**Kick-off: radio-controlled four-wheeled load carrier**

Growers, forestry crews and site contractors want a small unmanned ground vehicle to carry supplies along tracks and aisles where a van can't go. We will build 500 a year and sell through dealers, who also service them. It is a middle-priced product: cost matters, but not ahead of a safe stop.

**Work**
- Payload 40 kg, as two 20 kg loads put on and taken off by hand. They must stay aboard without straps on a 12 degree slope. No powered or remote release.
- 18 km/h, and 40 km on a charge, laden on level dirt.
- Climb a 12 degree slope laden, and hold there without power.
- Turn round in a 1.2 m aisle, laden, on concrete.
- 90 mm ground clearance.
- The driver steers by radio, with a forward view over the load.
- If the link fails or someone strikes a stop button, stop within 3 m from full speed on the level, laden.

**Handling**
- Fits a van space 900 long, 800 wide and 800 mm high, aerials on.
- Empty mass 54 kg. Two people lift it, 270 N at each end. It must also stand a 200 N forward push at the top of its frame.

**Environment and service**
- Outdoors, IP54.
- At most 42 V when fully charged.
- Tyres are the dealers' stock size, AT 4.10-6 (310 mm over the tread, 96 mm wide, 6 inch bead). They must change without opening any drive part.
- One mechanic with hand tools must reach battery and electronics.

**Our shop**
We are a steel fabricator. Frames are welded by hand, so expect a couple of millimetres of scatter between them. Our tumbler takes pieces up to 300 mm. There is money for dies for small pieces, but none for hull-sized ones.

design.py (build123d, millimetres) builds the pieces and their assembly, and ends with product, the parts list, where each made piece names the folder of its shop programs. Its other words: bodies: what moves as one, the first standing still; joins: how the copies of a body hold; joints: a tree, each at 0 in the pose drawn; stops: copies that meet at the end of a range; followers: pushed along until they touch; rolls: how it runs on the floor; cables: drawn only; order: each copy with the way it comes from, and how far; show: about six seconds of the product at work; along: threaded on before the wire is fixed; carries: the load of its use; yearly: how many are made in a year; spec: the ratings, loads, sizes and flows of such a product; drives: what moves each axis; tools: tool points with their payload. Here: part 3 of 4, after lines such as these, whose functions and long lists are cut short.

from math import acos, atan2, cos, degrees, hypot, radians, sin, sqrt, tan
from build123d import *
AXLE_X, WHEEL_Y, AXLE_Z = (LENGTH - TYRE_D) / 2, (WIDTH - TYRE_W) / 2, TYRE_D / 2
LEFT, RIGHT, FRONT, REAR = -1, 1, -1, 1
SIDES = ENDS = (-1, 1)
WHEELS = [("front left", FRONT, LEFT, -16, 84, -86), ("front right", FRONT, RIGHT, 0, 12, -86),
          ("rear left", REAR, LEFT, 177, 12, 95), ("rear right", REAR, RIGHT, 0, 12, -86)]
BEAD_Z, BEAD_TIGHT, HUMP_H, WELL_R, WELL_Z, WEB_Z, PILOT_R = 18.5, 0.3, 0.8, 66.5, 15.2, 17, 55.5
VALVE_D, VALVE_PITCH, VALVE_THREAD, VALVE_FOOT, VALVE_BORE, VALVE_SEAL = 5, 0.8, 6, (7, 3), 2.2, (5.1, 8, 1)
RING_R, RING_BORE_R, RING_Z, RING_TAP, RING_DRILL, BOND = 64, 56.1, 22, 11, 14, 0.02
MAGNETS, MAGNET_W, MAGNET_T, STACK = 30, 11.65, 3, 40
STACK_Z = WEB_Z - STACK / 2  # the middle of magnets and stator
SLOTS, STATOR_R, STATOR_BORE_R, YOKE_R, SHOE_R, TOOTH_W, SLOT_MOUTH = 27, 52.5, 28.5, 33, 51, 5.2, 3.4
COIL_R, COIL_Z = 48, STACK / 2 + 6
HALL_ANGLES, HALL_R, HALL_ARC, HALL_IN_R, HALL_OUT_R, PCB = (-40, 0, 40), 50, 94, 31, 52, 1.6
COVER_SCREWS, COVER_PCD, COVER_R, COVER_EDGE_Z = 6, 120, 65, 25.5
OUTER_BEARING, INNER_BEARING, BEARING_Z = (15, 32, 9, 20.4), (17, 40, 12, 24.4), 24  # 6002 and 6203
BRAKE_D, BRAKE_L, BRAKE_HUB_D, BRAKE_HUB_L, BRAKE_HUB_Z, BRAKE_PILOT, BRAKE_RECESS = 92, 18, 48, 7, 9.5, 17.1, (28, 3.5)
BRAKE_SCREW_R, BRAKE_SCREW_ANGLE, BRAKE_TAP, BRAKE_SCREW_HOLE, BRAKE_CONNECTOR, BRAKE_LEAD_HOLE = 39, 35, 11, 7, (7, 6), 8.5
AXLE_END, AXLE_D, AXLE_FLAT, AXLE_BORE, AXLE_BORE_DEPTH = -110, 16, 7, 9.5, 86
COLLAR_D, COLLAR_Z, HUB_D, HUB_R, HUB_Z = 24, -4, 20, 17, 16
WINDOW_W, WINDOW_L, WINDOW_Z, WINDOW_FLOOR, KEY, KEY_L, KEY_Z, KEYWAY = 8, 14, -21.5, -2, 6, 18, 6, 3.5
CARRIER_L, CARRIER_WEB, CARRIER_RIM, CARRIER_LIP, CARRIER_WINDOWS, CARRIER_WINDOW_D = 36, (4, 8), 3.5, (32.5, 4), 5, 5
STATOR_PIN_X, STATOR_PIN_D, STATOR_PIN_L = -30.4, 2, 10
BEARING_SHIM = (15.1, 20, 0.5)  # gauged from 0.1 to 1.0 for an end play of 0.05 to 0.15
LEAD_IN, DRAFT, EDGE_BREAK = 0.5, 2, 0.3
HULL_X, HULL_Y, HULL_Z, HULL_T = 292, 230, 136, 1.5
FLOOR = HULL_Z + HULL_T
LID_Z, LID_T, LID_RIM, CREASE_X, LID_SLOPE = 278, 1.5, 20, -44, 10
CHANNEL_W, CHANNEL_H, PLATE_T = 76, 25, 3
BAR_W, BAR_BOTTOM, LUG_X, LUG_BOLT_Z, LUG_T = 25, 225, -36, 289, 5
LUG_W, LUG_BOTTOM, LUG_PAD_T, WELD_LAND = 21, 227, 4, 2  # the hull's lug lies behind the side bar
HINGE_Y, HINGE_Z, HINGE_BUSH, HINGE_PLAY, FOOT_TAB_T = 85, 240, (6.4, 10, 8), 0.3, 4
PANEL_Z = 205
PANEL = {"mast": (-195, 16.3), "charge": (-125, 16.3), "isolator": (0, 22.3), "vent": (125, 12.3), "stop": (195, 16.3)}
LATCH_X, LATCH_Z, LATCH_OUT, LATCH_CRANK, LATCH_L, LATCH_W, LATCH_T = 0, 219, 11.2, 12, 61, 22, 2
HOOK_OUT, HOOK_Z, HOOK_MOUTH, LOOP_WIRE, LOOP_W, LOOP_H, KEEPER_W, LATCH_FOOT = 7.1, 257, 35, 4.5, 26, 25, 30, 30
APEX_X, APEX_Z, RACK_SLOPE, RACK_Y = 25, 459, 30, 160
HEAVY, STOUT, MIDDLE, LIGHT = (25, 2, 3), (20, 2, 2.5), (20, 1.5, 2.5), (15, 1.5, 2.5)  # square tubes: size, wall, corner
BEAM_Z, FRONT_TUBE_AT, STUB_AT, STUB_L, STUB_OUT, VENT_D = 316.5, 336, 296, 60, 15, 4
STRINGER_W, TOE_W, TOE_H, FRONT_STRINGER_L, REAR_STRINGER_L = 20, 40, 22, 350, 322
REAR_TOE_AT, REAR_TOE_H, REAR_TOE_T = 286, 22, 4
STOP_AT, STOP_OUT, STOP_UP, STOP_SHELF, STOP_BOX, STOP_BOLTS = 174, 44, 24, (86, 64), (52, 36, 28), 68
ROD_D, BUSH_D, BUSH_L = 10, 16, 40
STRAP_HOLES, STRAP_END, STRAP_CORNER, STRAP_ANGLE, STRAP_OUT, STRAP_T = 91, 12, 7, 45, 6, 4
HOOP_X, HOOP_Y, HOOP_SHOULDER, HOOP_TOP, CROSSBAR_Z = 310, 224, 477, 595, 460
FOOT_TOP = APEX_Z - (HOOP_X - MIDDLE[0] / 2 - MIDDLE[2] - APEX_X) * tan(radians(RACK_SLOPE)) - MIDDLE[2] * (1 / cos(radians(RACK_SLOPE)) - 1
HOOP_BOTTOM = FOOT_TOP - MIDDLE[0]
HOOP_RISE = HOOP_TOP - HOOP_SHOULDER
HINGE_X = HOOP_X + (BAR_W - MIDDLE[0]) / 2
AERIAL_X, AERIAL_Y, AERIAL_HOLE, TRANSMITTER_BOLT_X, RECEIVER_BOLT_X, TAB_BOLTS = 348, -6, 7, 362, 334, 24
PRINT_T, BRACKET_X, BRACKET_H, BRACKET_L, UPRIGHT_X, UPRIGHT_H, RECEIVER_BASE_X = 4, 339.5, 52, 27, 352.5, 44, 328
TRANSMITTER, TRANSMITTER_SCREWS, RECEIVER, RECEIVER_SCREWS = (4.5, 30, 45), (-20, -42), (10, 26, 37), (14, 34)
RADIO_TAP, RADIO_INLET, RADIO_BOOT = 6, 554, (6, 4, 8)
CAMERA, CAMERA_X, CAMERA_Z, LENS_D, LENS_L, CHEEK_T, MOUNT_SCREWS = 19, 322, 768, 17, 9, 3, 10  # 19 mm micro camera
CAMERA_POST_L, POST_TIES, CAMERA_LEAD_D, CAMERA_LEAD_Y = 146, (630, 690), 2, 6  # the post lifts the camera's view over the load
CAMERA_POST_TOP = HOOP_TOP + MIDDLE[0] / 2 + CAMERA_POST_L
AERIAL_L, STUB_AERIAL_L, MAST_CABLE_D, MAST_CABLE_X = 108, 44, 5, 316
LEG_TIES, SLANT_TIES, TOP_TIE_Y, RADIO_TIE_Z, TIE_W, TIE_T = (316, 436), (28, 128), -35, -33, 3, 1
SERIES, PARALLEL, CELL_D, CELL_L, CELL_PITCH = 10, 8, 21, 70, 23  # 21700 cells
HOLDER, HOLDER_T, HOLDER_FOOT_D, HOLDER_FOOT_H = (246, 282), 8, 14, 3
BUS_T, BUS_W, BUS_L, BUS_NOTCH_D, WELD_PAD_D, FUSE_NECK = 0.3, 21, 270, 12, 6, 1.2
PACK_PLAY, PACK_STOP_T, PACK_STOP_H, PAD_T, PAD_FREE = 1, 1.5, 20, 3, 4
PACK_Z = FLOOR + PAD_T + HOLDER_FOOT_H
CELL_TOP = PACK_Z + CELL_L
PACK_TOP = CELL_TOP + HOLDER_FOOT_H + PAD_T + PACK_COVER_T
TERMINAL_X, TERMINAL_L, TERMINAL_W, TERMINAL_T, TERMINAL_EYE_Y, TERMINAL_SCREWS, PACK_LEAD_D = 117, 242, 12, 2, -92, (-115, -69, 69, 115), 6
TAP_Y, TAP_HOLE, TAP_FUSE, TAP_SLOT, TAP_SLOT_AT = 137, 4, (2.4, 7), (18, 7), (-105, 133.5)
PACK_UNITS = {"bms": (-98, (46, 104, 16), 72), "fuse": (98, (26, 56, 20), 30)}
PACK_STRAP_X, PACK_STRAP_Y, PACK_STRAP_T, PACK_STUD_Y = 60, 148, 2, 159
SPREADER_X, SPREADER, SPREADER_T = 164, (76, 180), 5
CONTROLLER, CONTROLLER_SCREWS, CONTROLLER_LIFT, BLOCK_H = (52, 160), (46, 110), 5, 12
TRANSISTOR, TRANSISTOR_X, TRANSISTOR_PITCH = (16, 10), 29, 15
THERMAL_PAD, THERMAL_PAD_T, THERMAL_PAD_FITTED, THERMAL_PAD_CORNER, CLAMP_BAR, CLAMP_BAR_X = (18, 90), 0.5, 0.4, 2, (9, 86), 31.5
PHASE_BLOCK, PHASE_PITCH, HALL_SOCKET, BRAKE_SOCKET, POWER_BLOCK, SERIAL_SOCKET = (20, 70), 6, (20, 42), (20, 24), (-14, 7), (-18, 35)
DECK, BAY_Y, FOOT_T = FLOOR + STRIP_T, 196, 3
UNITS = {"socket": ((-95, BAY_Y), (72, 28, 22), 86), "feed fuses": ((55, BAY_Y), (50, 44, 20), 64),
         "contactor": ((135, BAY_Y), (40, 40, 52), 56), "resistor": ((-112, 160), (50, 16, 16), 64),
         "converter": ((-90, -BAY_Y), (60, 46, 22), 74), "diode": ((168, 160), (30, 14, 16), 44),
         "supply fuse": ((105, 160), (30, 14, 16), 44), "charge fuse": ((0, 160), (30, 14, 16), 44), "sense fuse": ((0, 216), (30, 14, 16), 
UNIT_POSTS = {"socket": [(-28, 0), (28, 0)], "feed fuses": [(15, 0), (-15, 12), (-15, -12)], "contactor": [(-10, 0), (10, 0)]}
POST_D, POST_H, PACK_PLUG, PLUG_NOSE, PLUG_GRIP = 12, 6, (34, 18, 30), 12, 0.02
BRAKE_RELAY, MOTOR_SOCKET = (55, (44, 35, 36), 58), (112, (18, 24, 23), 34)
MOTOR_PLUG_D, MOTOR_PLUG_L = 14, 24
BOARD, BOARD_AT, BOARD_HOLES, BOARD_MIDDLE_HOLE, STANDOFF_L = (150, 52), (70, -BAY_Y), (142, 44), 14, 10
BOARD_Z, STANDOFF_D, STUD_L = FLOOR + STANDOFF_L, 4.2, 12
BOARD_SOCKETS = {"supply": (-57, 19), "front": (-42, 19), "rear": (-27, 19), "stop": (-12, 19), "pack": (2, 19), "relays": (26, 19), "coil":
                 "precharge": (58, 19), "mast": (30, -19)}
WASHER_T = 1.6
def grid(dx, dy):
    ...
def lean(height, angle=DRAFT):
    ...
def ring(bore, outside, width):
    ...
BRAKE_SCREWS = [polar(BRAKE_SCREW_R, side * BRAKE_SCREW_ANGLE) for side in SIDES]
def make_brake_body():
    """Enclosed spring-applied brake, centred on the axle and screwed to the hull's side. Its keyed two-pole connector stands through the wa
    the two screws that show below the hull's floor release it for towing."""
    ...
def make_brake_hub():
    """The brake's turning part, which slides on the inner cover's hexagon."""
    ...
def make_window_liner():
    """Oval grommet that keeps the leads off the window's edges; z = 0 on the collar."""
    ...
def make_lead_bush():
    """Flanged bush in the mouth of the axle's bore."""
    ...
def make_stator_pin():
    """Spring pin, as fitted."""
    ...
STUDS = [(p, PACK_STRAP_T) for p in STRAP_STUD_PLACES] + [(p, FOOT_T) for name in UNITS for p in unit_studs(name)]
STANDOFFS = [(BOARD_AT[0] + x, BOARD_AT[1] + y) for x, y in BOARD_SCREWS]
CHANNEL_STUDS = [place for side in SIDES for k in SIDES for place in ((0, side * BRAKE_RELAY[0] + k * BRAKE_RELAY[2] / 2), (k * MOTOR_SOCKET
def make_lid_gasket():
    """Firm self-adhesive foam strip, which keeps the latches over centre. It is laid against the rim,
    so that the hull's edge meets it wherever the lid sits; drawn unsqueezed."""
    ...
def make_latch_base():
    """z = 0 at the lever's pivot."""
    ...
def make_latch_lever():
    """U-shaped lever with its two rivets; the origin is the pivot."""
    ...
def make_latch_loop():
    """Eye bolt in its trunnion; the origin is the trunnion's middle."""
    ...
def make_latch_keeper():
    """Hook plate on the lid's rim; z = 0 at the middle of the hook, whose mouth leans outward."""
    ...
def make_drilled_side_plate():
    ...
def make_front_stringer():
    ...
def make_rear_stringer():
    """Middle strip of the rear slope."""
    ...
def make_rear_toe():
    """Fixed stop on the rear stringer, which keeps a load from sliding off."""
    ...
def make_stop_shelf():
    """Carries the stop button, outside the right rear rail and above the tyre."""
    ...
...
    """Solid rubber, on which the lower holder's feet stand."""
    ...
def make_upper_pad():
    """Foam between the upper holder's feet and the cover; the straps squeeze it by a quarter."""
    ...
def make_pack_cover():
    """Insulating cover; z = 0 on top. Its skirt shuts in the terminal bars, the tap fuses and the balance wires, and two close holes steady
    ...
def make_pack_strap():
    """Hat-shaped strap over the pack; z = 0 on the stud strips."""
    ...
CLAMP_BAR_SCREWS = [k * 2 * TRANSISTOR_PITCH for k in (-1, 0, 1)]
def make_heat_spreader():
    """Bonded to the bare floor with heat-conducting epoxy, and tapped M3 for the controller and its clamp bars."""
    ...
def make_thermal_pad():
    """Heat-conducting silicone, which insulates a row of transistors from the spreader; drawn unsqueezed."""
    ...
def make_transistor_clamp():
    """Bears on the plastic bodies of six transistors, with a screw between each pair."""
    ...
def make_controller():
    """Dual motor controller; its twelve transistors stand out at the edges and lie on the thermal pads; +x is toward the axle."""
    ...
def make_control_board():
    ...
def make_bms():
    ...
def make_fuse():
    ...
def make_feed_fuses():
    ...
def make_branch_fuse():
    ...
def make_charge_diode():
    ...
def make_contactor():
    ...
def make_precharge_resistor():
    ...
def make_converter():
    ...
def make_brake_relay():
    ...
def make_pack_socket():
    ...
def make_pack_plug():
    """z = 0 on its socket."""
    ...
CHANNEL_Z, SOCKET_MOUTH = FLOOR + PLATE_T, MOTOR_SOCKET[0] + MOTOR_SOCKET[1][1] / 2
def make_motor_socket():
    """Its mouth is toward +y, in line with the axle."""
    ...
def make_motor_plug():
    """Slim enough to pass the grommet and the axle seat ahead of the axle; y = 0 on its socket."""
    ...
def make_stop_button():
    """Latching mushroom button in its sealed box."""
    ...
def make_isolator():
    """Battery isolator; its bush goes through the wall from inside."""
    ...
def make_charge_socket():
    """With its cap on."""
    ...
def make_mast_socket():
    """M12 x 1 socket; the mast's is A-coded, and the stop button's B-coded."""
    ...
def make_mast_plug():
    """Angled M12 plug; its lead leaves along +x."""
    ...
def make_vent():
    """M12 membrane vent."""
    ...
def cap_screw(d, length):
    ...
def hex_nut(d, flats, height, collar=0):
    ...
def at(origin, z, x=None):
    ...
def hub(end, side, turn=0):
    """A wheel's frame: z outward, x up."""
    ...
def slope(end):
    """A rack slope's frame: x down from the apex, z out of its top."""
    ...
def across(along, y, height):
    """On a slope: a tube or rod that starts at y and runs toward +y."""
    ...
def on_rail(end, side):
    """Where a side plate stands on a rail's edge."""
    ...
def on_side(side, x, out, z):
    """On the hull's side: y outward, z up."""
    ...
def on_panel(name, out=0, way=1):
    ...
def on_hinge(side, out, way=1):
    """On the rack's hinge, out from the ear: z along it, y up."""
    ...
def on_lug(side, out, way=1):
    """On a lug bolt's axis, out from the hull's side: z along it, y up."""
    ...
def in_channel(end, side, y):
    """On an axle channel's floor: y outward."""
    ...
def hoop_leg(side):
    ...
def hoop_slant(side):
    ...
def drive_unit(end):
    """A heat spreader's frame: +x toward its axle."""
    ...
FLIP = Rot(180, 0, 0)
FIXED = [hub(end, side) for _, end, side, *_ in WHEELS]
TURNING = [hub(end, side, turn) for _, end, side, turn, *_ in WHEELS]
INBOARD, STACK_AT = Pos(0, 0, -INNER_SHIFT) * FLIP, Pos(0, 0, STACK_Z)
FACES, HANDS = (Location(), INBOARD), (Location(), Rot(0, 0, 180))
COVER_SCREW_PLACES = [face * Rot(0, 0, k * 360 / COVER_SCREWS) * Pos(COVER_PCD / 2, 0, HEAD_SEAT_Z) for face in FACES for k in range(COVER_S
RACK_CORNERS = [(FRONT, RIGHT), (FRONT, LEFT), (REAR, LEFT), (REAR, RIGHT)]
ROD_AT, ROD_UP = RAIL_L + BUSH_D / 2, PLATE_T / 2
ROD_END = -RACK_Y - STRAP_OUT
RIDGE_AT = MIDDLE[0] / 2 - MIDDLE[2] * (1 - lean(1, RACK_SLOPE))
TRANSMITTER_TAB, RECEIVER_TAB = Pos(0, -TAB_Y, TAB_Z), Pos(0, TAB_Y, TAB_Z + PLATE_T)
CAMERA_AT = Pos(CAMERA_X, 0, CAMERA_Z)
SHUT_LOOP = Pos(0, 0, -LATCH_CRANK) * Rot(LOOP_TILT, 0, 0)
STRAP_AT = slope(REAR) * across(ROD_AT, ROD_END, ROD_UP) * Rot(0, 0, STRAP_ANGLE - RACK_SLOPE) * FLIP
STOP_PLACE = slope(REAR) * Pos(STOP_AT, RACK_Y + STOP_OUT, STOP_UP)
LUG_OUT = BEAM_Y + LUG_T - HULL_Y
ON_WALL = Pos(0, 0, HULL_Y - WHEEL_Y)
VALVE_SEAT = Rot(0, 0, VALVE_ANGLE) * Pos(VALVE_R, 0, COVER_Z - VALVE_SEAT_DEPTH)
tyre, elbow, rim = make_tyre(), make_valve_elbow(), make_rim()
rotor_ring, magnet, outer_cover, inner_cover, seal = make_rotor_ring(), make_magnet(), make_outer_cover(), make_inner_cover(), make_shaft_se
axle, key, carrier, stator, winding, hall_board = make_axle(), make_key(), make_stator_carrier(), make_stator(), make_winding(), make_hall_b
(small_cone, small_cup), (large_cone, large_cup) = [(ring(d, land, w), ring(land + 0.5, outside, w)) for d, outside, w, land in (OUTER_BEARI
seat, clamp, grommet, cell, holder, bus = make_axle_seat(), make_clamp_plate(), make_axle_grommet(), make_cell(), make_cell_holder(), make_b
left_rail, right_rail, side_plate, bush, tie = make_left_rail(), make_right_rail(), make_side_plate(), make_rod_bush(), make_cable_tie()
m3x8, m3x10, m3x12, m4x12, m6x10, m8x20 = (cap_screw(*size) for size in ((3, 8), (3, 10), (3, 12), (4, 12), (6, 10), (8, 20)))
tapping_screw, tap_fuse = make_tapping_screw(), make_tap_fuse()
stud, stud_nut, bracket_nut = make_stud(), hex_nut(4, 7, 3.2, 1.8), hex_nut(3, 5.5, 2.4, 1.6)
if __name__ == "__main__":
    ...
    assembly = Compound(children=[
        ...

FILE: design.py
        Pos(0, 0, LID_Z) * make_lid_gasket(),  # Lid gasket-1
        *[on_side(side, LATCH_X, 0, LATCH_Z) * make_latch_base() for side in SIDES],  # Latch base
        *[on_side(side, LATCH_X, LATCH_OUT, LATCH_Z) * make_latch_lever() for side in SIDES],  # Latch lever
        *[on_side(side, LATCH_X, LATCH_OUT, LATCH_Z) * SHUT_LOOP * make_latch_loop() for side in SIDES],  # Latch loop
        *[on_side(side, LATCH_X, 0, HOOK_Z) * make_latch_keeper() for side in SIDES],  # Latch keeper

        *[place * axle for place in FIXED],  # Axle
        *[place * Pos(HUB_D / 2 - KEYWAY, 0, KEY_Z) * key for place in FIXED],  # Key
        *[place * at((COLLAR_D / 2, 0, WINDOW_Z), (1, 0, 0), (0, 0, 1)) * make_window_liner() for place in FIXED],  # Window liner
        *[place * Pos(0, 0, AXLE_END) * make_lead_bush() for place in FIXED],  # Lead bush
        *[place * carrier for place in FIXED],  # Stator carrier
        *[place * Pos(STATOR_PIN_X, 0, WEB_Z + CARRIER_LIP[1] - STATOR_PIN_L) * make_stator_pin() for place in FIXED],  # Stator pin
        *[place * STACK_AT * stator for place in FIXED],  # Stator
        *[place * STACK_AT * winding for place in FIXED],  # Winding
        *[place * STACK_AT * FLIP * Pos(0, 0, COIL_Z) * hall_board for place in FIXED],  # Hall board
        *[place * Pos(0, 0, BEARING_Z - BEARING_SHIM[2]) * ring(*BEARING_SHIM) for place in FIXED],  # Bearing shim
        *[place * Pos(0, 0, BEARING_Z) * small_cone for place in FIXED],  # Outer bearing inner ring
        *[place * Pos(0, 0, BEARING_Z) * small_cup for place in FIXED],  # Outer bearing outer ring
        *[place * INBOARD * Pos(0, 0, BEARING_Z) * large_cone for place in FIXED],  # Inner bearing inner ring
        *[place * INBOARD * Pos(0, 0, BEARING_Z) * large_cup for place in FIXED],  # Inner bearing outer ring
        *[place * INBOARD * Pos(0, 0, BEARING_Z + INNER_BEARING[2] + LEAD_IN) * seal for place in TURNING],  # Shaft seal
        *[place * Pos(0, 0, WEB_Z - RING_Z) * rotor_ring for place in TURNING],  # Rotor ring
        *[place * STACK_AT * Rot(0, 0, k * 360 / MAGNETS) * magnet for place in TURNING for k in range(MAGNETS)],  # Magnet
        *[place * rim for place in TURNING],  # Rim
        *[place * outer_cover for place in TURNING],  # Outer cover
        *[place * INBOARD * inner_cover for place in TURNING],  # Inner cover
        *[place * screw * m4x12 for place in TURNING for screw in COVER_SCREW_PLACES],  # Cover screw
        *[hub(end, side, turn) * tyre for _, end, side, _, turn, _ in WHEELS],  # Tyre
        *[place * VALVE_SEAT * ring(*VALVE_SEAL) for place in TURNING],  # Valve seal
        *[place * VALVE_SEAT * Pos(0, 0, VALVE_SEAL[2]) * Rot(0, 0, wheel[5]) * elbow for place, wheel in zip(TURNING, WHEELS)],  # Valve elbow
        *[place * ON_WALL * make_brake_body() for place in FIXED],  # Brake body
        *[place * ON_WALL * Pos(0, 0, BRAKE_HUB_Z) * make_brake_hub() for place in TURNING],  # Brake hub
        *[place * ON_WALL * Pos(x, y, -HULL_T) * FLIP * m6x10 for place in FIXED for x, y in BRAKE_SCREWS],  # Brake screw

        at((LUG_X, -BEAM_Y, BEAM_Z), (0, 1, 0), (-1, 0, 0)) * make_beam(),  # Beam-1
        *[on_lug(side, LUG_OUT - LUG_T) * make_beam_tab() for side in SIDES],  # Beam tab
        *[on_lug(side, LUG_OUT) * ring(8.4, 16, WASHER_T) for side in SIDES],  # Lug washer
        *[on_lug(side, LUG_OUT + WASHER_T) * cap_screw(8, 30) for side in SIDES],  # Lug bolt
        *[on_lug(side, LUG_PAD_T, -1) * hex_nut(8, 13, 6.8, 2.4) for side in SIDES],  # Lug nut
        *[Pos(LUG_X, side * (RACK_Y - HEAVY[0] / 2), BEAM_Z + HEAVY[0] / 2) * make_post() for side in SIDES],  # Post
        *[slope(end) * Pos(0, -RACK_Y) * left_rail for end in ENDS],  # Left rail
        *[slope(end) * Pos(0, RACK_Y) * right_rail for end in ENDS],  # Right rail
        *[on_rail(*corner) * side_plate for corner in RACK_CORNERS[1:]],  # Side plate
        on_rail(*RACK_CORNERS[0]) * make_drilled_side_plate(),  # Drilled side plate-1
        slope(REAR) * across(RIDGE_AT, -RACK_Y, -MIDDLE[0] / 2) * make_ridge_tube(),  # Ridge tube-1
        slope(FRONT) * across(FRONT_TUBE_AT, -RACK_Y, -LIGHT[0] / 2) * make_front_tube(),  # Front tube-1
        *[slope(FRONT) * across(STUB_AT, side * (RACK_Y + STUB_OUT - STUB_L / 2) - STUB_L / 2, -LIGHT[0] / 2) * make_stub_tube() for side in SIDES],  # Stub tube
        slope(FRONT) * make_front_stringer(),  # Front stringer-1
        slope(REAR) * Pos(REAR_STRINGER_L / 2, 0) * make_rear_stringer(),  # Rear stringer-1

        slope(REAR) * at((REAR_TOE_AT, 0, PLATE_T + REAR_TOE_H / 2), (1, 0, 0), (0, 1, 0)) * make_rear_toe(),  # Rear toe-1
        *[slope(end) * across(ROD_AT, y, ROD_UP) * bush for end, y in ((FRONT, -RACK_Y), (FRONT, RACK_Y - BUSH_L), (REAR, ROD_END), (REAR, RACK_Y - BUSH_L))],  # Rod bush
        slope(FRONT) * across(ROD_AT, -RACK_Y, ROD_UP) * make_front_rod(),  # Front rod-1
        slope(REAR) * across(ROD_AT, RACK_Y, ROD_UP) * FLIP * make_rear_rod(),  # Rear rod-1
        STRAP_AT * make_strap(),  # Strap-1
        slope(REAR) * across(ROD_AT, ROD_END - STRAP_T, ROD_UP) * FLIP * ring(6.4, 18, WASHER_T),  # Strap washer-1
        slope(REAR) * across(ROD_AT, ROD_END - STRAP_T - WASHER_T, ROD_UP) * FLIP * cap_screw(6, 16),  # Strap bolt-1
        at((HOOP_X - MIDDLE[0], -HOOP_Y - MIDDLE[0] / 2, FOOT_TOP - MIDDLE[0] / 2), (0, 1, 0), (1, 0, 0)) * make_foot_tube(),  # Foot tube-1
        *[hoop_leg(side) * make_hoop_leg() for side in SIDES],  # Hoop leg
        *[hoop_slant(side) * make_hoop_slant() for side in SIDES],  # Hoop slant
        at((HOOP_X, HOOP_RISE - HOOP_Y, HOOP_TOP), (0, 1, 0), (0, 0, 1)) * make_hoop_top(),  # Hoop top-1
        at((HOOP_X, 0, HOOP_TOP + MIDDLE[0] / 2), (0, 0, 1), (0, -1, 0)) * make_camera_post(),  # Camera post-1
        at((HOOP_X, MIDDLE[0] / 2 - HOOP_Y, CROSSBAR_Z), (0, 1, 0), (-1, 0, 0)) * make_hoop_crossbar(),  # Hoop crossbar-1
        *[on_hinge(side, (HINGE_BUSH[2] - FOOT_TAB_T) / 2) * make_foot_tab() for side in SIDES],  # Foot tab
        *[on_hinge(side, 0) * ring(*HINGE_BUSH) for side in SIDES],  # Hinge bush
        *[on_hinge(side, HINGE_BUSH[2]) * ring(6.4, 18, WASHER_T) for side in SIDES],  # Rear washer
        *[on_hinge(side, HINGE_BUSH[2] + WASHER_T) * cap_screw(6, 25) for side in SIDES],  # Rear bolt
        *[on_hinge(side, -PLATE_T, -1) * hex_nut(6, 10, 5.2, 1.8) for side in SIDES],  # Rear nut
        STOP_PLACE * Pos(0, STOP_SHELF[1] / 2 - STOP_OUT) * make_stop_shelf(),  # Stop shelf-1
        STOP_PLACE * Pos(0, 0, PLATE_T) * make_stop_button(),  # Stop button-1
        *[STOP_PLACE * Pos(end * STOP_BOLTS / 2, 0, PLATE_T + FOOT_T) * m4x12 for end in ENDS],  # Stop bolt
        *[STOP_PLACE * Pos(end * STOP_BOLTS / 2, 0) * FLIP * stud_nut for end in ENDS],  # Stop nut

        TRANSMITTER_TAB * make_transmitter_tab(),  # Transmitter tab-1
        TRANSMITTER_TAB * make_transmitter_bracket(),  # Transmitter bracket-1
        TRANSMITTER_TAB * make_transmitter(),  # Transmitter-1
        TRANSMITTER_TAB * Pos(AERIAL_X, AERIAL_Y, PLATE_T + 0.5) * make_rod_aerial(),  # Rod aerial-1
        RECEIVER_TAB * Pos(0, 0, -PLATE_T) * make_receiver_tab(),  # Receiver tab-1
        RECEIVER_TAB * make_receiver_bracket(),  # Receiver bracket-1
        RECEIVER_TAB * make_receiver(),  # Receiver-1
        RECEIVER_TAB * Pos(AERIAL_X, AERIAL_Y, PRINT_T) * make_stub_aerial(),  # Stub aerial-1
        *[tab * at((x, AERIAL_Y, z), (-1, 0, 0)) * m3x8 for tab, x, heights in ((TRANSMITTER_TAB, BRACKET_X, TRANSMITTER_SCREWS), (RECEIVER_TAB, UPRIGHT_X, RECEIVER_SCREWS)) for z in heights],  # Radio screw
        *[tab * Pos(x, side * TAB_BOLTS / 2, z) * m3x12 for tab, x, z in ((TRANSMITTER_TAB, TRANSMITTER_BOLT_X, PLATE_T), (RECEIVER_TAB, RECEIVER_BOLT_X, PRINT_T)) for side in SIDES],  # Bracket bolt
        *[tab * Pos(x, side * TAB_BOLTS / 2, -z) * FLIP * bracket_nut for tab, x, z in ((TRANSMITTER_TAB, TRANSMITTER_BOLT_X, PRINT_T), (RECEIVER_TAB, RECEIVER_BOLT_X, PLATE_T)) for side in SIDES],  # Bracket nut
        CAMERA_AT * make_camera_mount(),  # Camera mount-1
        CAMERA_AT * make_camera(),  # Camera-1
        *[CAMERA_AT * at((0, side * (CAMERA / 2 + CHEEK_T), 0), (0, side, 0)) * cap_screw(2, 6) for side in SIDES],  # Camera screw
        *[at((HOOP_X + MIDDLE[0] / 2 + CHEEK_T, 0, CAMERA_POST_TOP - k * MOUNT_SCREWS), (1, 0, 0)) * tapping_screw for k in (1, 2)],  # Mount screw
        *[place * tie for place in [*[hoop_leg(LEFT) * Pos(0, 0, z - HOOP_BOTTOM) for z in LEG_TIES], *[hoop_slant(LEFT) * Pos(0, 0, s) for s in SLANT_TIES]]],  # Cable tie
        at((HOOP_X, TOP_TIE_Y, HOOP_TOP), (0, 1, 0), (0, 0, 1)) * make_top_tie(),  # Top tie-1
        *[at((HOOP_X, 0, z), (0, 0, 1), (-1, 0, 0)) * make_post_tie() for z in POST_TIES],  # Post tie
        TRANSMITTER_TAB * Pos(0, 0, RADIO_TIE_Z) * make_radio_tie(),  # Radio tie-1

        *[at((end * (HOLDER[0] / 2 + PACK_PLAY), 0, FLOOR + PACK_STOP_H / 2), (end, 0, 0), (0, 1, 0)) * make_pack_stop() for end in ENDS],  # Pack stop
        Pos(0, 0, FLOOR) * make_lower_pad(),  # Lower pad-1
        *[Pos(x, y, PACK_Z + CELL_L / 2) * Rot(0 if k // PARALLEL % 2 else 180, 0, 0) * cell for k, (x, y) in enumerate(CELLS)],  # Cell
        *[place * holder for place in (Pos(0, 0, PACK_Z), Pos(0, 0, CELL_TOP) * FLIP)],  # Cell holder
        *[Pos(row_x(row + 0.5), 0, CELL_TOP if on_top else PACK_Z - BUS_T) * bus for row, on_top in BUSES],  # Bus plate
        *[hand * Pos(row_x(SERIES - 1), 0, CELL_TOP) * make_end_bus_plate() for hand in reversed(HANDS)],  # End bus plate
        *[Pos(end * TERMINAL_X, 0, CELL_TOP + BUS_T) * make_terminal_bar() for end in ENDS],  # Terminal bar
        *[Pos(x, y, CELL_TOP + BUS_T + TERMINAL_T) * tapping_screw for x, y in TERMINAL_SCREW_PLACES],  # Terminal screw
        *[place * tap_fuse for place in [*[at((x, y, CELL_TOP + BUS_T + TAP_FUSE[0] / 2), (-1, 0, 0)) for x, y in LYING_TAPS], *[Pos(x, y, PACK_Z) for x, y in STANDING_TAPS]]],  # Tap fuse
        Pos(0, 0, CELL_TOP + HOLDER_FOOT_H) * make_upper_pad(),  # Upper pad-1
        Pos(0, 0, PACK_TOP) * make_pack_cover(),  # Pack cover-1
        Pos(PACK_UNITS["bms"][0], 0, PACK_TOP) * make_bms(),  # Battery management-1
        Pos(PACK_UNITS["fuse"][0], 0, PACK_TOP) * make_fuse(),  # Main fuse-1
        Pos(*UNITS["socket"][0], DECK + UNITS["socket"][1][2]) * make_pack_plug(),  # Pack plug-1
        *[Pos(end * PACK_STRAP_X, 0, DECK) * make_pack_strap() for end in ENDS],  # Pack strap

        *[drive_unit(end) * make_heat_spreader() for end in ENDS],  # Heat spreader
        *[drive_unit(end) * Pos(0, 0, SPREADER_T) * make_controller() for end in ENDS],  # Motor controller
        *[drive_unit(end) * Pos(x, y, SPREADER_T + CONTROLLER_LIFT + PCB) * m3x10 for end in ENDS for x, y in grid(*CONTROLLER_SCREWS)],  # Controller screw
        *[drive_unit(end) * hand * Pos(TRANSISTOR_X, 0, SPREADER_T) * make_thermal_pad() for end in ENDS for hand in HANDS],  # Thermal pad
        *[drive_unit(end) * hand * Pos(CLAMP_BAR_X, 0, SPREADER_T + CONTROLLER_LIFT) * make_transistor_clamp() for end in ENDS for hand in HANDS],  # Transistor clamp
        *[drive_unit(end) * hand * Pos(CLAMP_BAR_X, y, SPREADER_T + CONTROLLER_LIFT + PLATE_T) * m3x12 for end in ENDS for hand in HANDS for y in CLAMP_BAR_SCREWS],  # Transistor screw
        *[in_channel(end, side, BRAKE_RELAY[0]) * Rot(0, 0, 90) * make_brake_relay() for _, end, side, *_ in WHEELS],  # Brake relay
        *[in_channel(end, side, MOTOR_SOCKET[0]) * make_motor_socket() for _, end, side, *_ in WHEELS],  # Motor socket
        *[in_channel(end, side, SOCKET_MOUTH) * Pos(0, 0, AXLE_Z - CHANNEL_Z) * make_motor_plug() for _, end, side, *_ in WHEELS],  # Motor plug
        *[Pos(*place, FLOOR) * ring(3, STANDOFF_D, STANDOFF_L) for place in STANDOFFS],  # Standoff
        Pos(*BOARD_AT, BOARD_Z) * make_control_board(),  # Control board-1
        *[Pos(*place, BOARD_Z + PCB) * m3x8 for place in STANDOFFS],  # Board screw
        Pos(*UNITS["socket"][0], DECK) * make_pack_socket(),  # Pack socket-1
        Pos(*UNITS["feed fuses"][0], DECK) * make_feed_fuses(),  # Feed fuses-1
        Pos(*UNITS["contactor"][0], DECK) * make_contactor(),  # Contactor-1
        Pos(*UNITS["resistor"][0], DECK) * make_precharge_resistor(),  # Precharge resistor-1
        Pos(*UNITS["converter"][0], DECK) * make_converter(),  # Converter-1
        Pos(*UNITS["supply fuse"][0], DECK) * make_branch_fuse(),  # Supply fuse-1
        Pos(*UNITS["charge fuse"][0], DECK) * make_branch_fuse(),  # Charge fuse-1
        Pos(*UNITS["sense fuse"][0], DECK) * make_branch_fuse(),  # Sense fuse-1
        Pos(*UNITS["diode"][0], DECK) * make_charge_diode(),  # Charge diode-1
        on_panel("isolator") * make_isolator(),  # Isolator-1
        on_panel("isolator") * hex_nut(22, 27, 5),  # Panel nut-1
        on_panel("stop") * make_mast_socket(),  # Stop socket-1
        on_panel("stop") * make_mast_plug(),  # Stop plug-1
        on_panel("charge") * make_charge_socket(),  # Charge socket-1
        on_panel("mast") * make_mast_socket(),  # Mast socket-1
        on_panel("charge", -HULL_T, -1) * hex_nut(16, 19, 3),  # Charge socket nut-1
        *[on_panel(name, -HULL_T, -1) * hex_nut(16, 19, 3) for name in ("mast", "stop")],  # Mast socket nut
        on_panel("mast") * make_mast_plug(),  # Mast plug-1
        on_panel("vent") * make_vent(),  # Vent-1
        on_panel("vent", -HULL_T, -1) * hex_nut(12, 17, 5),  # Vent nut-1
    ])


# ================================================================ the product
def copies(name, count, first=1):
    return [f"{name}-{k}" for k in range(first, first + count)]


def own(name, k, each):
    """The copies that belong to the k-th unit, which has so many."""
    return copies(name, each, (k - 1) * each + 1)


def made(name, material, finish, **more):
    return {name: {"folder": name.lower().replace(" ", "_"), "material": material, "finish": finish, **more}}


def bought(name, sold_as, finish=None, **more):
    return {name: {"bought": sold_as, **({"finish": finish} if finish else {}), **more}}


def thread(male, d, pitch, start, end):
    return {"male": male, "d": d, "pitch": pitch, "from": list(start), "to": list(end)}


def lock_nut(name, d, pitch, height, finish, material):
    return bought(name, f"panel lock nut M{d}x{pitch:g}", finish, material=material, threads=[thread(False, d, pitch, (0, 0, 0), (0, 0, height))])


def radio_threads(x, heights, depth=RADIO_TAP):
    return [thread(False, 3, 0.5, (x, AERIAL_Y, z), (x + depth, AERIAL_Y, z)) for z in heights]


def m12_pair(name, coding):
    return {**bought(f"{name} socket", f"M12 panel socket, {coding}-coded, 5 poles, 4 A", "nickel", grams=16,
                     threads=[thread(True, 16, 1.5, (0, 0, 0), (0, 0, -12)), thread(False, 12, 1, (0, 0, 12), (0, 0, 3))]),
            **bought(f"{name} plug", f"M12 angled plug, {coding}-coded, 5 poles, 4 A", BLACK, grams=14, threads=[thread(True, 12, 1, (0, 0, 12), (0, 0, 4))])}


STEEL, STRONG_STEEL, GREEN, BLACK = "mild steel S235", "structural steel S355", "#3f4f36 paint", "black plastic"
PAINTED = ["Hull tub", "Axle channel", "Axle seat", "Floor stringer", "Hull knee", "Pack stop", "Lug pad", "Lug shim", "Rear pad", "Left stud strip", "Right stud strip", "Lid",
           "Beam", "Post", "Left rail", "Right rail", "Side plate", "Drilled side plate", "Ridge tube", "Front tube", "Stub tube", "Rod bush", "Front rod",
           "Rear rod", "Foot tube", "Hoop leg", "Hoop slant", "Hoop top", "Hoop crossbar", "Camera post", "Transmitter tab", "Receiver tab", "Stop shelf"]
STATOR_UNIT, LATCH_UNIT = "wound hub motor stator 105 x 40, 27 slots, 36 V 400 W", "adjustable weld-on toggle latch, 115 long"
BRAKE_UNIT = "enclosed spring-applied brake 92 x 18, 15 N m, IP54, coil 24 V 40 W to release and 4 W to hold"
LARGE_WASHER = "large washer ISO 7093 6.4 x 18 x 1.6"
SMA = (6.35, 0.706)  # 1/4-36 UNS
pieces = {
    **{name: piece for name in PAINTED for piece in made(name, STEEL, GREEN).values()},
    **{name: piece for name in ("Hull lug", "Beam tab", "Front stringer", "Rear stringer", "Rear toe", "Strap", "Foot tab") for piece in made(name, STRONG_STEEL, GREEN).values()},
    **made("Clamp plate", STRONG_STEEL, "zinc steel"), **made("Pack strap", STEEL, "zinc steel"), **made("Transistor clamp", STEEL, "zinc steel"),
    **made("Outer cover", "aluminium A380", GREEN), **made("Inner cover", "aluminium A380", GREEN), **made("Rim", "aluminium A380", GREEN),
    **made("Stator carrier", "aluminium A380", "aluminium"), **made("Rotor ring", STEEL, "zinc steel"), **made("Axle", "alloy steel 42CrMo4", "blackened steel"),
    **made("Hall board", "FR4", "green plastic"), **made("Control board", "FR4", "green plastic"),
    **made("Heat spreader", "aluminium 5052-H32", "aluminium"), **made("Thermal pad", "silicone", "grey rubber"),
    **made("Bus plate", "steel DC01", "nickel"), **made("End bus plate", "steel DC01", "nickel"), **made("Terminal bar", "copper", "copper"),
    **made("Lower pad", "rubber EPDM", "black rubber"), **made("Upper pad", "foam", "black foam"), **made("Pack cover", "ABS V0", "#1f4fa8 plastic"),
    **made("Transmitter bracket", "ASA", "#0f7a2c plastic"), **made("Receiver bracket", "ASA", "#0f7a2c plastic"), **made("Camera mount", "ASA", BLACK),
    **bought("Tyre", "tubeless tyre AT 4.10-6", "#1c1c1e rubber", material="rubber NR", grams=1300),
    **bought("Valve elbow", "bent tyre valve with cap, swivelling in an M5 foot with a 7 mm hexagon", GREEN, material="brass C260", grams=7,
             threads=[thread(True, VALVE_D, VALVE_PITCH, (0, 0, 0), (0, 0, -VALVE_THREAD))]),
    **bought("Valve seal", "sealing ring 5.1 x 8 x 1", BLACK, material="PA6"),
    **bought("Brake body", BRAKE_UNIT, "black paint", material=STEEL, grams=610, threads=[thread(False, 6, 1, (x, y, 0), (x, y, BRAKE_TAP)) for x, y in BRAKE_SCREWS]),
    **bought("Brake hub", BRAKE_UNIT, "zinc steel", material="steel C45", grams=40), **bought("Brake screw", "ISO4762 M6x10"),
    **bought("Stator", STATOR_UNIT, "steel", material="electrical steel M400-50A", grams=1175), **bought("Winding", STATOR_UNIT, "copper", material="copper", grams=495),
    **bought("Magnet", "neodymium arc magnet 40 x 11.65 x 3, N42SH", "nickel", grams=10.3), **bought("Key", "parallel key DIN 6885 A 6x6x18", "steel", material="steel C45"),
    **bought("Stator pin", "spring pin ISO 8752 2x10", "blackened steel", material="spring steel"),
    **bought("Outer bearing inner ring", "BEARING 6002"), **bought("Outer bearing outer ring", "BEARING 6002"),
    **bought("Inner bearing inner ring", "BEARING 6203"), **bought("Inner bearing outer ring", "BEARING 6203"),
    **bought("Shaft seal", "radial shaft seal 17x28x5", "black rubber", material="rubber NBR", grams=4),
    **bought("Window liner", "oval grommet 14 x 8", "black rubber", material="silicone", grams=0.3), **bought("Lead bush", "flanged cable bush 9.5 x 8", BLACK, material="PA6", grams=0.3),
    **bought("Axle grommet", "grommet for a 22 hole in 1.5 mm sheet, bore 16", "black rubber", material="rubber EPDM", grams=1),
    **bought("Lid gasket", "firm self-adhesive closed-cell EPDM foam strip 10 x 6", "black foam", material="foam", grams=25),
    **{name: piece for name in ("Latch base", "Latch lever", "Latch loop") for piece in bought(name, LATCH_UNIT, GREEN, material=STEEL).values()},
    **bought("Latch keeper", "weld-on keeper for a toggle latch", GREEN, material=STEEL),
    **bought("Cell", "lithium-ion cell 21700, 3.6 V 5 Ah, rated for 10 A, with insulating ring", "#5a9a6a plastic", material="steel DC01", grams=68),
    **bought("Cell holder", "click-together holder for 10 x 12 cells 21700", BLACK, material="PC-ABS V0", grams=190),
    **bought("Battery management", "battery protection and balancing board BMS 10S 80 A, common port, with thermistor and charge-permit contact", "#b02a20 paint", grams=190),
    **bought("Tap fuse", "sleeved axial fuse 125 V 1 A, 2.4 x 7", "green plastic", material="copper", grams=0.2), **bought("Terminal screw", "TAPPING 3.5x9.5"),
    **bought("Main fuse", "MIDI fuse 58 V 80 A in its holder", BLACK, grams=45), **bought("Feed fuses", "two MIDI fuses 58 V 40 A in their holder", BLACK, grams=70),
    **bought("Supply fuse", "blade fuse 58 V 5 A in its holder", BLACK, grams=14), **bought("Charge fuse", "blade fuse 58 V 10 A in its holder", BLACK, grams=14),
    **bought("Sense fuse", "blade fuse 58 V 1 A in its holder", BLACK, grams=14), **bought("Charge diode", "ideal diode module 60 V 20 A", BLACK, grams=16),
    **bought("Pack plug", "keyed touch-proof battery plug, 2 poles 110 A and 2 for signals", "red plastic", grams=30),
    **bought("Pack socket", "battery socket with two posts, 2 poles 110 A and 2 for signals", "red plastic", grams=60),
    **bought("Motor plug", "keyed hub motor plug, 3 poles 40 A and 6 for signals", BLACK, grams=9),
    **bought("Motor socket", "hub motor socket on feet, 3 poles 40 A and 6 for signals", BLACK, grams=14),
    **bought("Contactor", "DC contactor 48 V 100 A, coil 12 V 5 W", BLACK, grams=200),
    **bought("Brake relay", "power relay, 2 changeover contacts 40 A and an auxiliary contact 5 A, coil 12 V 2 W", BLACK, grams=80),
    **bought("Precharge resistor", "aluminium-clad resistor 22 ohm 50 W", "brass", grams=30),
    **bought("Converter", "DC converter 20-72 V to 12 V 3 A, short-circuit proof", "aluminium", grams=110),
    **bought("Motor controller", "dual BLDC motor controller 20-60 V 2 x 35 A, Hall and thermistor inputs, two brake outputs, serial port", "#1d4f8c plastic", grams=170),
    **bought("Stop button", "latching emergency stop button in a box, NC, 24 V 3 A, IP65", "red plastic", grams=70),
    **bought("Isolator", "battery isolator switch 48 V 100 A, IP65", BLACK, grams=85, threads=[thread(True, 22, 1.5, (0, 0, 9), (0, 0, -HULL_T))]),
    **bought("Charge socket", "capped charge socket 16 mm, 42 V 15 A", BLACK, grams=22, threads=[thread(True, 16, 1, (0, 0, 0), (0, 0, -12))]),
    **m12_pair("Mast", "A"), **m12_pair("Stop", "B"),
    **bought("Vent", "membrane vent M12x1.5", BLACK, material="PA6", grams=2, threads=[thread(True, 12, 1.5, (0, 0, 0), (0, 0, -10))]),
    **bought("Transmitter", "potted video transmitter 12 V 6 W with heat sink, IP65", "black paint", material="aluminium 6061-T6", grams=18,
             threads=[*radio_threads(BRACKET_X + PRINT_T, TRANSMITTER_SCREWS, TRANSMITTER[0]), thread(True, *SMA, (AERIAL_X, AERIAL_Y, 10), (AERIAL_X, AERIAL_Y, 2))]),
    **bought("Rod aerial", "SMA rod antenna, 108 long", BLACK, grams=9, threads=[thread(False, *SMA, (0, 0, 0), (0, 0, 7.5))]),
    **bought("Receiver", "potted radio control receiver 5 V 0.5 W, serial output, IP65", "#4a3430 plastic", grams=12, threads=radio_threads(UPRIGHT_X + PRINT_T, RECEIVER_SCREWS)),
    **bought("Stub aerial", "sleeved stub antenna", "red plastic", material="PVC", grams=3),
    **bought("Camera", "sealed 19 mm micro video camera 12 V 1 W, IP65", BLACK, grams=9,
             threads=[thread(False, 2, 0.4, (0, side * CAMERA / 2, 0), (0, side * (CAMERA / 2 - 4.5), 0)) for side in SIDES]),
    **{name: piece for name in ("Cable tie", "Top tie", "Post tie", "Radio tie") for piece in bought(name, "cable tie 3 x 150", BLACK, material="PA6", grams=0.5, flexible=True).values()},
    **bought("Clamp screw", "ISO4762 M8x20"), **bought("Cover screw", "ISO4762 M4x12", "blackened steel"), **bought("Lug bolt", "ISO4762 M8x30", "blackened steel"),
    **bought("Lug washer", "ISO7089 M8", "blackened steel"), **bought("Lug nut", "ISO7040 M8", "blackened steel"),
    **bought("Strap bolt", "ISO4762 M6x16", GREEN), **bought("Strap washer", LARGE_WASHER, GREEN, material=STEEL),
    **bought("Hinge bush", "stainless spacer 6.4 x 10 x 8", "steel", material="stainless steel 304"), **bought("Rear washer", LARGE_WASHER, "zinc steel", material=STEEL),
    **bought("Rear bolt", "ISO4762 M6x25"), **bought("Rear nut", "ISO7040 M6"), **bought("Stop bolt", "ISO4762 M4x12"), **bought("Stop nut", "ISO10511 M4"),
    **bought("Floor stud", "STUD M4x12"), **bought("Channel stud", "STUD M4x12"), **bought("Stud nut", "ISO10511 M4"), **bought("Channel nut", "ISO10511 M4"),
    **bought("Standoff", "STANDOFF M3x10"), **bought("Board screw", "ISO4762 M3x8"), **bought("Controller screw", "ISO4762 M3x10"), **bought("Transistor screw", "ISO4762 M3x12"),
    **bought("Radio screw", "ISO4762 M3x8", "blackened steel"), **bought("Bracket bolt", "ISO4762 M3x12"),
    **bought("Bracket nut", "ISO10511 M3"), **bought("Camera screw", "ISO4762 M2x6", "blackened steel"), **bought("Mount screw", "TAPPING 3.5x9.5", "blackened steel"),
    **lock_nut("Panel nut", 22, 1.5, 5, BLACK, "PA6"), **lock_nut("Vent nut", 12, 1.5, 5, BLACK, "PA6"),
    **lock_nut("Charge socket nut", 16, 1, 3, "nickel", "brass C360"), **lock_nut("Mast socket nut", 16, 1.5, 3, "nickel", "brass C360"),
    **bought("Bearing shim", "shim ring 15 x 20 x 0.5", "steel", material="spring steel"),
}

NUMBERED = list(enumerate(WHEELS, 1))
HANDED = [(1, "left", LEFT), (2, "right", RIGHT)]
RAILS = {(FRONT, RIGHT): "Left rail-1", (REAR, LEFT): "Left rail-2", (FRONT, LEFT): "Right rail-1", (REAR, RIGHT): "Right rail-2"}
FRONT_RAILS, REAR_RAILS = ([RAILS[end, side] for side in SIDES] for end in ENDS)
SIDE_PLATES = dict(zip(RACK_CORNERS, ["Drilled side plate-1", *copies("Side plate", 3)]))
TIES = copies("Cable tie", len(LEG_TIES) + len(SLANT_TIES))
ON_RACK = {1: ["Beam", "Ridge tube", "Front tube", "Front stringer", "Rear stringer", "Rear toe", "Front rod", "Rear rod", "Strap", "Strap washer", "Strap bolt", "Foot tube",
               "Hoop top", "Hoop crossbar", "Camera post", "Stop shelf", "Stop button", "Transmitter tab", "Transmitter bracket", "Transmitter", "Rod aerial",
               "Receiver tab", "Receiver bracket", "Receiver", "Stub aerial", "Camera mount", "Camera", "Top tie", "Radio tie"],
           2: ["Beam tab", "Post", "Stub tube", "Hoop leg", "Hoop slant", "Foot tab", "Stop bolt", "Stop nut", "Camera screw", "Mount screw", "Post tie"],
           4: ["Rod bush", "Radio screw", "Bracket bolt", "Bracket nut"]}
bodies = {"frame": ["Hull tub-1"],
          "rack": [*RAILS.values(), *SIDE_PLATES.values(), *TIES, *[copy for count, names in ON_RACK.items() for name in names for copy in copies(name, count)]],
          "lid": ["Lid-1", "Lid gasket-1", *copies("Latch keeper", 2)]}
for k, (name, *_) in NUMBERED:
    bodies[name] = [*[f"{piece}-{k}" for piece in ("Rim", "Rotor ring", "Tyre", "Valve elbow", "Valve seal", "Outer cover", "Inner cover", "Shaft seal", "Brake hub",
                                                   "Outer bearing outer ring", "Inner bearing outer ring")],
                    *own("Magnet", k, MAGNETS), *own("Cover screw", k, 2 * COVER_SCREWS)]
for k, name, _ in HANDED:
    bodies.update({f"{name} lever": [f"Latch lever-{k}"], f"{name} loop": [f"Latch loop-{k}"],
                   f"{name} bolt": [f"Lug bolt-{k}", f"Lug washer-{k}"], f"{name} nut": [f"Lug nut-{k}"]})


def joined(how, first, others):
    return [[first, other, how] for other in others]


CORNER_CELLS = [f"Cell-{k}" for k in (1, PARALLEL, len(CELLS) - PARALLEL + 1, len(CELLS))]
STRIPS = {LEFT: "Left stud strip-1", RIGHT: "Right stud strip-1"}
CLINCHED = {side: [f"{name}-{k}" for name, places in (("Floor stud", [place for place, _ in STUDS]), ("Standoff", STANDOFFS))
                   for k, (_, y) in enumerate(places, 1) if y * side > 0] for side in SIDES}
TAPPED_PLATES = ["End bus plate-2", *[f"Bus plate-{row + 1}" for upper in (True, False) for row, on_top in reversed(BUSES) if on_top == upper]]
# Screws in tapped holes are set with threadlocker, the bearings' outer rings with retaining compound,
# and the motor covers' faces and the brakes' backs with liquid sealant; these films aren't drawn or listed
joins = [
    # MIG welds; stringers, knees, pack stops and stud strips are stitched to the tub. The beads are left raised, and aren't drawn
    *joined("weld", "Hull tub-1", [*[copy for name in ("Axle channel", "Floor stringer", "Hull knee", "Pack stop", "Lug pad", "Rear pad", "Latch base") for copy in copies(name, 2)],
                                   *STRIPS.values()]),
    *[join for k, _, side in HANDED for join in (*joined("weld", f"Floor stringer-{k}", [*copies("Axle channel", 2), *copies("Pack stop", 2), f"Hull knee-{k}"]),
                                                 [f"Hull knee-{k}", STRIPS[side], "weld"], [f"Hull lug-{k}", f"Lug shim-{k}", "weld"],
                                                 [RAILS[FRONT, side], RAILS[REAR, side], "weld"])],
    *joined("glue", "Hull tub-1", copies("Heat spreader", 2)),
    *joined("weld", "Lid-1", copies("Latch keeper", 2)), ["Lid-1", "Lid gasket-1", "glue"],
    *[join for side in SIDES for join in joined("press", STRIPS[side], CLINCHED[side])],
    *[join for k in (1, 2) for join in joined("press", f"Axle channel-{k}", own("Channel stud", k, len(CHANNEL_STUDS)))],
    *joined("weld", "Beam-1", [*copies("Beam tab", 2), *copies("Post", 2)]),
    *joined("weld", "Ridge tube-1", [*RAILS.values(), "Front stringer-1", "Rear stringer-1"]),
    *joined("weld", "Front tube-1", [*FRONT_RAILS, "Front stringer-1"]),
    *joined("weld", "Foot tube-1", [*REAR_RAILS, "Rear stringer-1", *copies("Hoop leg", 2), *copies("Foot tab", 2)]),
    *joined("weld", "Hoop top-1", [*copies("Hoop slant", 2), "Camera post-1", "Transmitter tab-1", "Receiver tab-1"]),
    *joined("weld", "Hoop crossbar-1", copies("Hoop leg", 2)), ["Rear stringer-1", "Rear toe-1", "weld"], [RAILS[REAR, RIGHT], "Stop shelf-1", "weld"],
    *joined("weld", "Front rod-1", copies("Rod bush", 2)), *joined("weld", "Rear rod-1", copies("Rod bush", 2, 3)), ["Strap-1", "Rod bush-3", "weld"],
    *[[RAILS[corner], other, "weld"] for k, corner in enumerate(RACK_CORNERS, 1) for other in (SIDE_PLATES[corner], f"Rod bush-{k}")],
    *[[a, b, "weld"] for k, rail in enumerate(FRONT_RAILS, 1)
      for a, b in ((rail, f"Post-{k}"), (rail, f"Stub tube-{3 - k}"), (f"Hoop leg-{k}", f"Hoop slant-{k}"), (f"Lug pad-{k}", f"Hull lug-{k}"))],
    *[[tie, tube, "tie"] for tie, tube in zip(TIES, ["Hoop leg-1"] * len(LEG_TIES) + ["Hoop slant-1"] * len(SLANT_TIES))],
    *[[tie, "Camera post-1", "tie"] for tie in copies("Post tie", len(POST_TIES))],
    ["Top tie-1", "Hoop top-1", "tie"], ["Radio tie-1", "Transmitter bracket-1", "tie"], ["Stub aerial-1", "Receiver bracket-1", "glue"],
    # The bus plates are spot welded to the cells' ends
    *[join for k, (row, _) in enumerate(BUSES, 1) for join in joined("weld", f"Bus plate-{k}", copies("Cell", 2 * PARALLEL, row * PARALLEL + 1))],
    *[join for k, row in ((1, 1), (2, SERIES)) for join in joined("weld", f"End bus plate-{k}", own("Cell", row, PARALLEL))],
    *[[f"End bus plate-{k}", f"Terminal bar-{k}", "solder"] for k in (1, 2)], *[[bus, f"Tap fuse-{k}", "solder"] for k, bus in enumerate(TAPPED_PLATES, 1)],
    # The holders clip on every cell; only the corner cells are listed
    *[join for holder in copies("Cell holder", 2) for join in joined("press", holder, CORNER_CELLS)],
    # The cover is located by its skirt and held down by the straps, so that it lifts off the tap fuses
    *joined("glue", "Pack cover-1", ["Upper pad-1", "Battery management-1", "Main fuse-1"]),
    ["Hull tub-1", "Lower pad-1", "glue"], ["Pack socket-1", "Pack plug-1", "press"],
]
for k, (_, end, *_) in NUMBERED:
    joins += [[f"Axle seat-{k}", f"Axle channel-{1 + (end == REAR)}", "weld"], [f"Axle grommet-{k}", "Hull tub-1", "snap"], [f"Motor socket-{k}", f"Motor plug-{k}", "press"],
              *joined("press", f"Stator carrier-{k}", [f"Axle-{k}", f"Stator pin-{k}"]), *joined("glue", f"Axle-{k}", [f"Window liner-{k}", f"Lead bush-{k}"]),
              [f"Stator carrier-{k}", f"Stator-{k}", "glue"], [f"Winding-{k}", f"Hall board-{k}", "glue"], [f"Rim-{k}", f"Tyre-{k}", "press"],
              *joined("glue", f"Rotor ring-{k}", [f"Rim-{k}", *own("Magnet", k, MAGNETS)]), [f"Outer cover-{k}", f"Outer bearing outer ring-{k}", "press"],
              *joined("press", f"Inner cover-{k}", [f"Inner bearing outer ring-{k}", f"Shaft seal-{k}"])]


def spot(place, *point):
    return tuple((place * Pos(*point)).position)


def swing_to_wall(x, _, z):
    """How far the rack swings until the strap's rounded corner about this point meets the rear wall."""
    dx, dz = x - HINGE_X, z - HINGE_Z
    return degrees(atan2(dz, dx) + acos((HULL_X + STRAP_CORNER - HINGE_X) / hypot(dx, dz)))


# For service the two lug bolts come out and the unladen rack swings back past its balance, until the strap props it; then the latches free the lid
RACK_SWING = round(min(swing_to_wall(*spot(STRAP_AT, STRAP_HOLES + STRAP_END - STRAP_CORNER, side * (BAR_W / 2 - STRAP_CORNER), 0)) for side in SIDES), 1)
LATCH_OPEN, LOOP_OPEN, NUT_TURNS, BOLT_OUT, LID_LIFT = 90, 120, 14, 30, 40
UNBOLTED = {joint: value for _, name, _ in HANDED for joint, value in ((f"{name} nut", NUT_TURNS * 360), (f"{name} bolt", BOLT_OUT))}
UNLATCHED = {joint: value for _, name, _ in HANDED for joint, value in ((f"{name} latch", LATCH_OPEN), (f"{name} loop", LOOP_OPEN))}

joints = [*[{"name": name, "type": "hinge", "on": "frame", "moves": name, "at": [end * AXLE_X, side * WHEEL_Y, AXLE_Z], "axis": [0, -1, 0]} for name, end, side, *_ in WHEELS],
          {"name": "rack", "type": "hinge", "on": "frame", "moves": "rack", "at": [HINGE_X, 0, HINGE_Z], "axis": [0, 1, 0], "range": [0, RACK_SWING], "after": UNBOLTED, "holds_by": "hand"},
          {"name": "lid", "type": "slide", "on": "frame", "moves": "lid", "at": [0, 0, LID_Z], "axis": [0, 0, 1], "range": [0, LID_LIFT], "comes_out": True, "holds_by": "hand",
           "after": {**UNBOLTED, "rack": RACK_SWING, **UNLATCHED}}]
stops = [{"joint": "rack", "at": 0, "between": ["Beam-1", "Hull lug-1"]}, {"joint": "rack", "at": RACK_SWING, "between": ["Strap-1", "Hull tub-1"]},
         {"joint": "lid", "at": 0, "between": ["Lid gasket-1", "Hull tub-1"]}]
# A latch shuts 5 degrees past centre, and its eye bolt sets the gasket's squeeze. As it opens, its loop rises out of the hook, and is swung clear.
followers = []
for k, name, side in HANDED:
    pivot, lug = side * (HULL_Y + LATCH_OUT), [LUG_X, side * HULL_Y, LUG_BOLT_Z]
    joints += [{"name": f"{name} latch", "type": "hinge", "on": "frame", "moves": f"{name} lever", "at": [LATCH_X, pivot, LATCH_Z], "axis": [side, 0, 0],
                "range": [0, LATCH_OPEN], "holds_by": [f"Latch loop-{k}", f"Latch keeper-{k}"]},
               {"name": f"{name} loop", "type": "hinge", "on": f"{name} lever", "moves": f"{name} loop", "at": [LATCH_X, pivot, LATCH_Z - LATCH_CRANK], "axis": [-side, 0, 0],
                "range": [0, LOOP_OPEN]},
               {"name": f"{name} bolt", "type": "slide", "on": "frame", "moves": f"{name} bolt", "at": lug, "axis": [0, side, 0], "range": [0, BOLT_OUT], "comes_out": True,
                "after": {f"{name} nut": NUT_TURNS * 360}},
               {"name": f"{name} nut", "type": "screw", "on": f"{name} bolt", "moves": f"{name} nut", "at": lug, "axis": [0, -side, 0], "pitch": 1.25, "range": [0, NUT_TURNS * 360], "comes_out": True}]
    followers += [{"joint": f"{name} loop", "between": [f"Latch loop-{k}", f"Latch keeper-{k}"], "pushed": True}]
    stops += [{"joint": f"{name} latch", "at": 0, "between": [f"Latch lever-{k}", f"Latch base-{k}"]}, {"joint": f"{name} bolt", "at": 0, "between": [f"Lug washer-{k}", f"Beam tab-{k}"]}]


def cable(d, colour, *corners, body="frame", start=None):
    """A cable through its corners, each rounded at 3.3 diameters; its first point may lie on another body."""
    points = [Vector(corner) for corner in corners]
    ways = [(b - a).normalized() for a, b in zip(points, points[1:])]
    through = [(start or body, points[0], ways[0])]
    for corner, before, after in zip(points[1:], ways, ways[1:]):
        cut = lean(3.3 * d, before.get_angle(after) / 2)
        through += [(body, corner - before * cut, before), (body, corner + after * cut, after)]
    through.append((body, points[-1], ways[-1]))
    return {"d": d, "finish": f"{colour} rubber", "through": [[on, [round(v, 2) for v in p], [round(v, 3) for v in way]] for on, p, way in through]}


def above(point, z):
    return *point[:2], z


def arch(d, colour, start, end, height, *over, **on):
    """Up from one terminal, along at that height, and down into the other."""
    return cable(d, colour, start, *[above(point, height) for point in (start, *over, end)], end, **on)


def unit_top(name, dx, dy=0):
    (x, y), size, _ = UNITS[name]
    return x + dx, y + dy, DECK + size[2]


def post(name, k, dx=0, dy=0, z=POST_H):
    """On top of a unit's k-th post, or lower down on its side."""
    x, y, foot = unit_top(name, *UNIT_POSTS[name][k])
    return x + dx, y + dy, foot + z


def pack_post(name, side):
    """The outer side of a post on the pack's cover."""
    x, size, apart = PACK_UNITS[name]
    return x, side * (apart + POST_D) / 2, PACK_TOP + size[2] + POST_H / 2


def plug_top(dx):
    x, y, z = unit_top("socket", dx)
    return x, y, z + PACK_PLUG[2]


def block(end, x, y):
    return spot(drive_unit(end), x, y, SPREADER_T + CONTROLLER_LIFT + PCB + BLOCK_H)


def power(end, pole):
    return block(end, POWER_BLOCK[0], pole * POWER_BLOCK[1])


def board_socket(name, dx=0):
    return BOARD_AT[0] + BOARD_SOCKETS[name][0] + dx, BOARD_AT[1] + BOARD_SOCKETS[name][1], BOARD_Z + PCB


def behind(name, depth, dy=0):
    return HULL_X - depth, PANEL[name][0] + dy, PANEL_Z


def relay_top(end, side, dx, dy=0):
    return end * (AXLE_X + dx), side * (BRAKE_RELAY[0] + dy), CHANNEL_Z + BRAKE_RELAY[1][2]


def motor_leads(end, side):
    """Three phase wires and the sensor lead, from the stator through the axle's window and bore to the plug; behind the socket the phases pass the brake relay.
    So does the brake's lead, on its way to the controller."""
    place, lane, ring_r = hub(end, side), 1.5, YOKE_R - 2
    low, high, clear, joining = WINDOW_Z - 2.2, WINDOW_Z + 0.5, COLLAR_D / 2 + 4, STACK_Z - STACK / 2 - 2.5
    lanes = [(2.4, "yellow", lane, -lane, [(lane, -lane, low), (clear, -lane, low), (ring_r - 0.5, -7, joining - 0.5)]),
             (2.4, "green", -lane, -lane, [(-lane, -lane, high), (clear, -lane, high), (ring_r, -2.5, joining)]),
             (2.4, "blue", -lane, lane, [(-lane, lane, high), (clear, lane, high), (ring_r, 1, joining)]),
             (2.6, "black", lane, lane, [(lane, lane, low), (clear, lane, low), (HALL_IN_R, 5, STACK_Z - COIL_Z - PCB / 2)])]
    leads = [cable(d, colour, *[spot(place, *p) for p in (*reversed(inside), (x, y, SOCKET_MOUTH + MOTOR_PLUG_L - WHEEL_Y))]) for d, colour, x, y, inside in lanes]
    for k, (d, colour, *_) in enumerate(lanes[:3], -1):
        gap = (MOTOR_SOCKET[0] - MOTOR_SOCKET[1][1] / 2, BRAKE_RELAY[0] + BRAKE_RELAY[1][0] / 2)
        leads += [cable(d, colour, *[(end * AXLE_X + k * PHASE_PITCH, side * y, AXLE_Z) for y in gap]),
                  arch(d, colour, relay_top(end, side, -10, k * PHASE_PITCH), block(end, PHASE_BLOCK[0], end * side * (PHASE_BLOCK[1] + k * PHASE_PITCH)), 187)]
    connector, contact = spot(place * ON_WALL, BRAKE_SCREW_R, 0, -BRAKE_CONNECTOR[1]), relay_top(end, side, 10, 15)
    leads += [cable(3, "brown", connector, (connector[0], side * BAY_Y, connector[2]), above(contact, connector[2]), contact),
              arch(3, "brown", relay_top(end, side, -10, -16), block(end, BRAKE_SOCKET[0], end * side * BRAKE_SOCKET[1]), 188)]
    return [*leads, arch(2.6, "black", (end * AXLE_X, side * MOTOR_SOCKET[0], CHANNEL_Z + MOTOR_SOCKET[1][2]), block(end, HALL_SOCKET[0], end * side * HALL_SOCKET[1]), 193)]


def tap_lead(d, colour, k, upper, *start):
    """On from start along the k-th lane under the cover, in the upper or the lower layer, and up through the cover's slot to the management board."""
    y, z = TAP_SLOT_AT[1] - 2 + 0.9 * k, CELL_TOP + (5 if upper else BUS_T + TAP_FUSE[0] / 2)
    x = TAP_SLOT_AT[0] + (5.5 - k if upper else -1 - k)
    joining = [(start[-1][0] - 8, y, z)] if start[-1][0] - 16 > x else []
    return cable(d, colour, *start[:-1], above(start[-1], z), *joining, (x, y, z), (x, y, BMS_INLET[1]), (x, *BMS_INLET))


def pack_sense_leads():
    """Ten balance wires, each from its fuse, and the thermistor's lead from the side of a cell. All stay inside the holders' outline."""
    length, over, last = TAP_FUSE[1], CELL_TOP + BUS_T + TAP_FUSE[0] / 2, STANDING_TAPS[-1][0]
    return [*[tap_lead(1, "grey", k, False, (x - length, y, over), (x - length - 3, y)) for k, (x, y) in enumerate(LYING_TAPS)],
            *[tap_lead(1, "grey", k, True, (x, y, PACK_Z + length), (x, y)) for k, (x, y) in enumerate(STANDING_TAPS)],
            tap_lead(1, "white", len(STANDING_TAPS), True, (last - 3.5, TAP_Y - 3, PACK_Z + CELL_L / 2), (last - 1.1, TAP_Y, CELL_TOP - 2 * HOLDER_T), (last - 1.1, TAP_Y))]


def bar_lead(colour, end, unit):
    eye, terminal = (end * TERMINAL_X, TERMINAL_EYE_Y, CELL_TOP + BUS_T + TERMINAL_T), pack_post(unit, -1)
    return cable(PACK_LEAD_D, colour, eye, above(eye, terminal[2]), terminal)


def plug_lead(colour, unit, dx):
    terminal = pack_post(unit, 1)
    return cable(PACK_LEAD_D, colour, terminal, (terminal[0], PACK_STRAP_Y - 20, terminal[2]), above(plug_top(dx), terminal[2]), plug_top(dx))


def from_plug(name):
    """Straight up out of an angled plug on the rear wall."""
    return [(MAST_CABLE_X, PANEL[name][0], PANEL_Z + up) for up in (22, 50)]
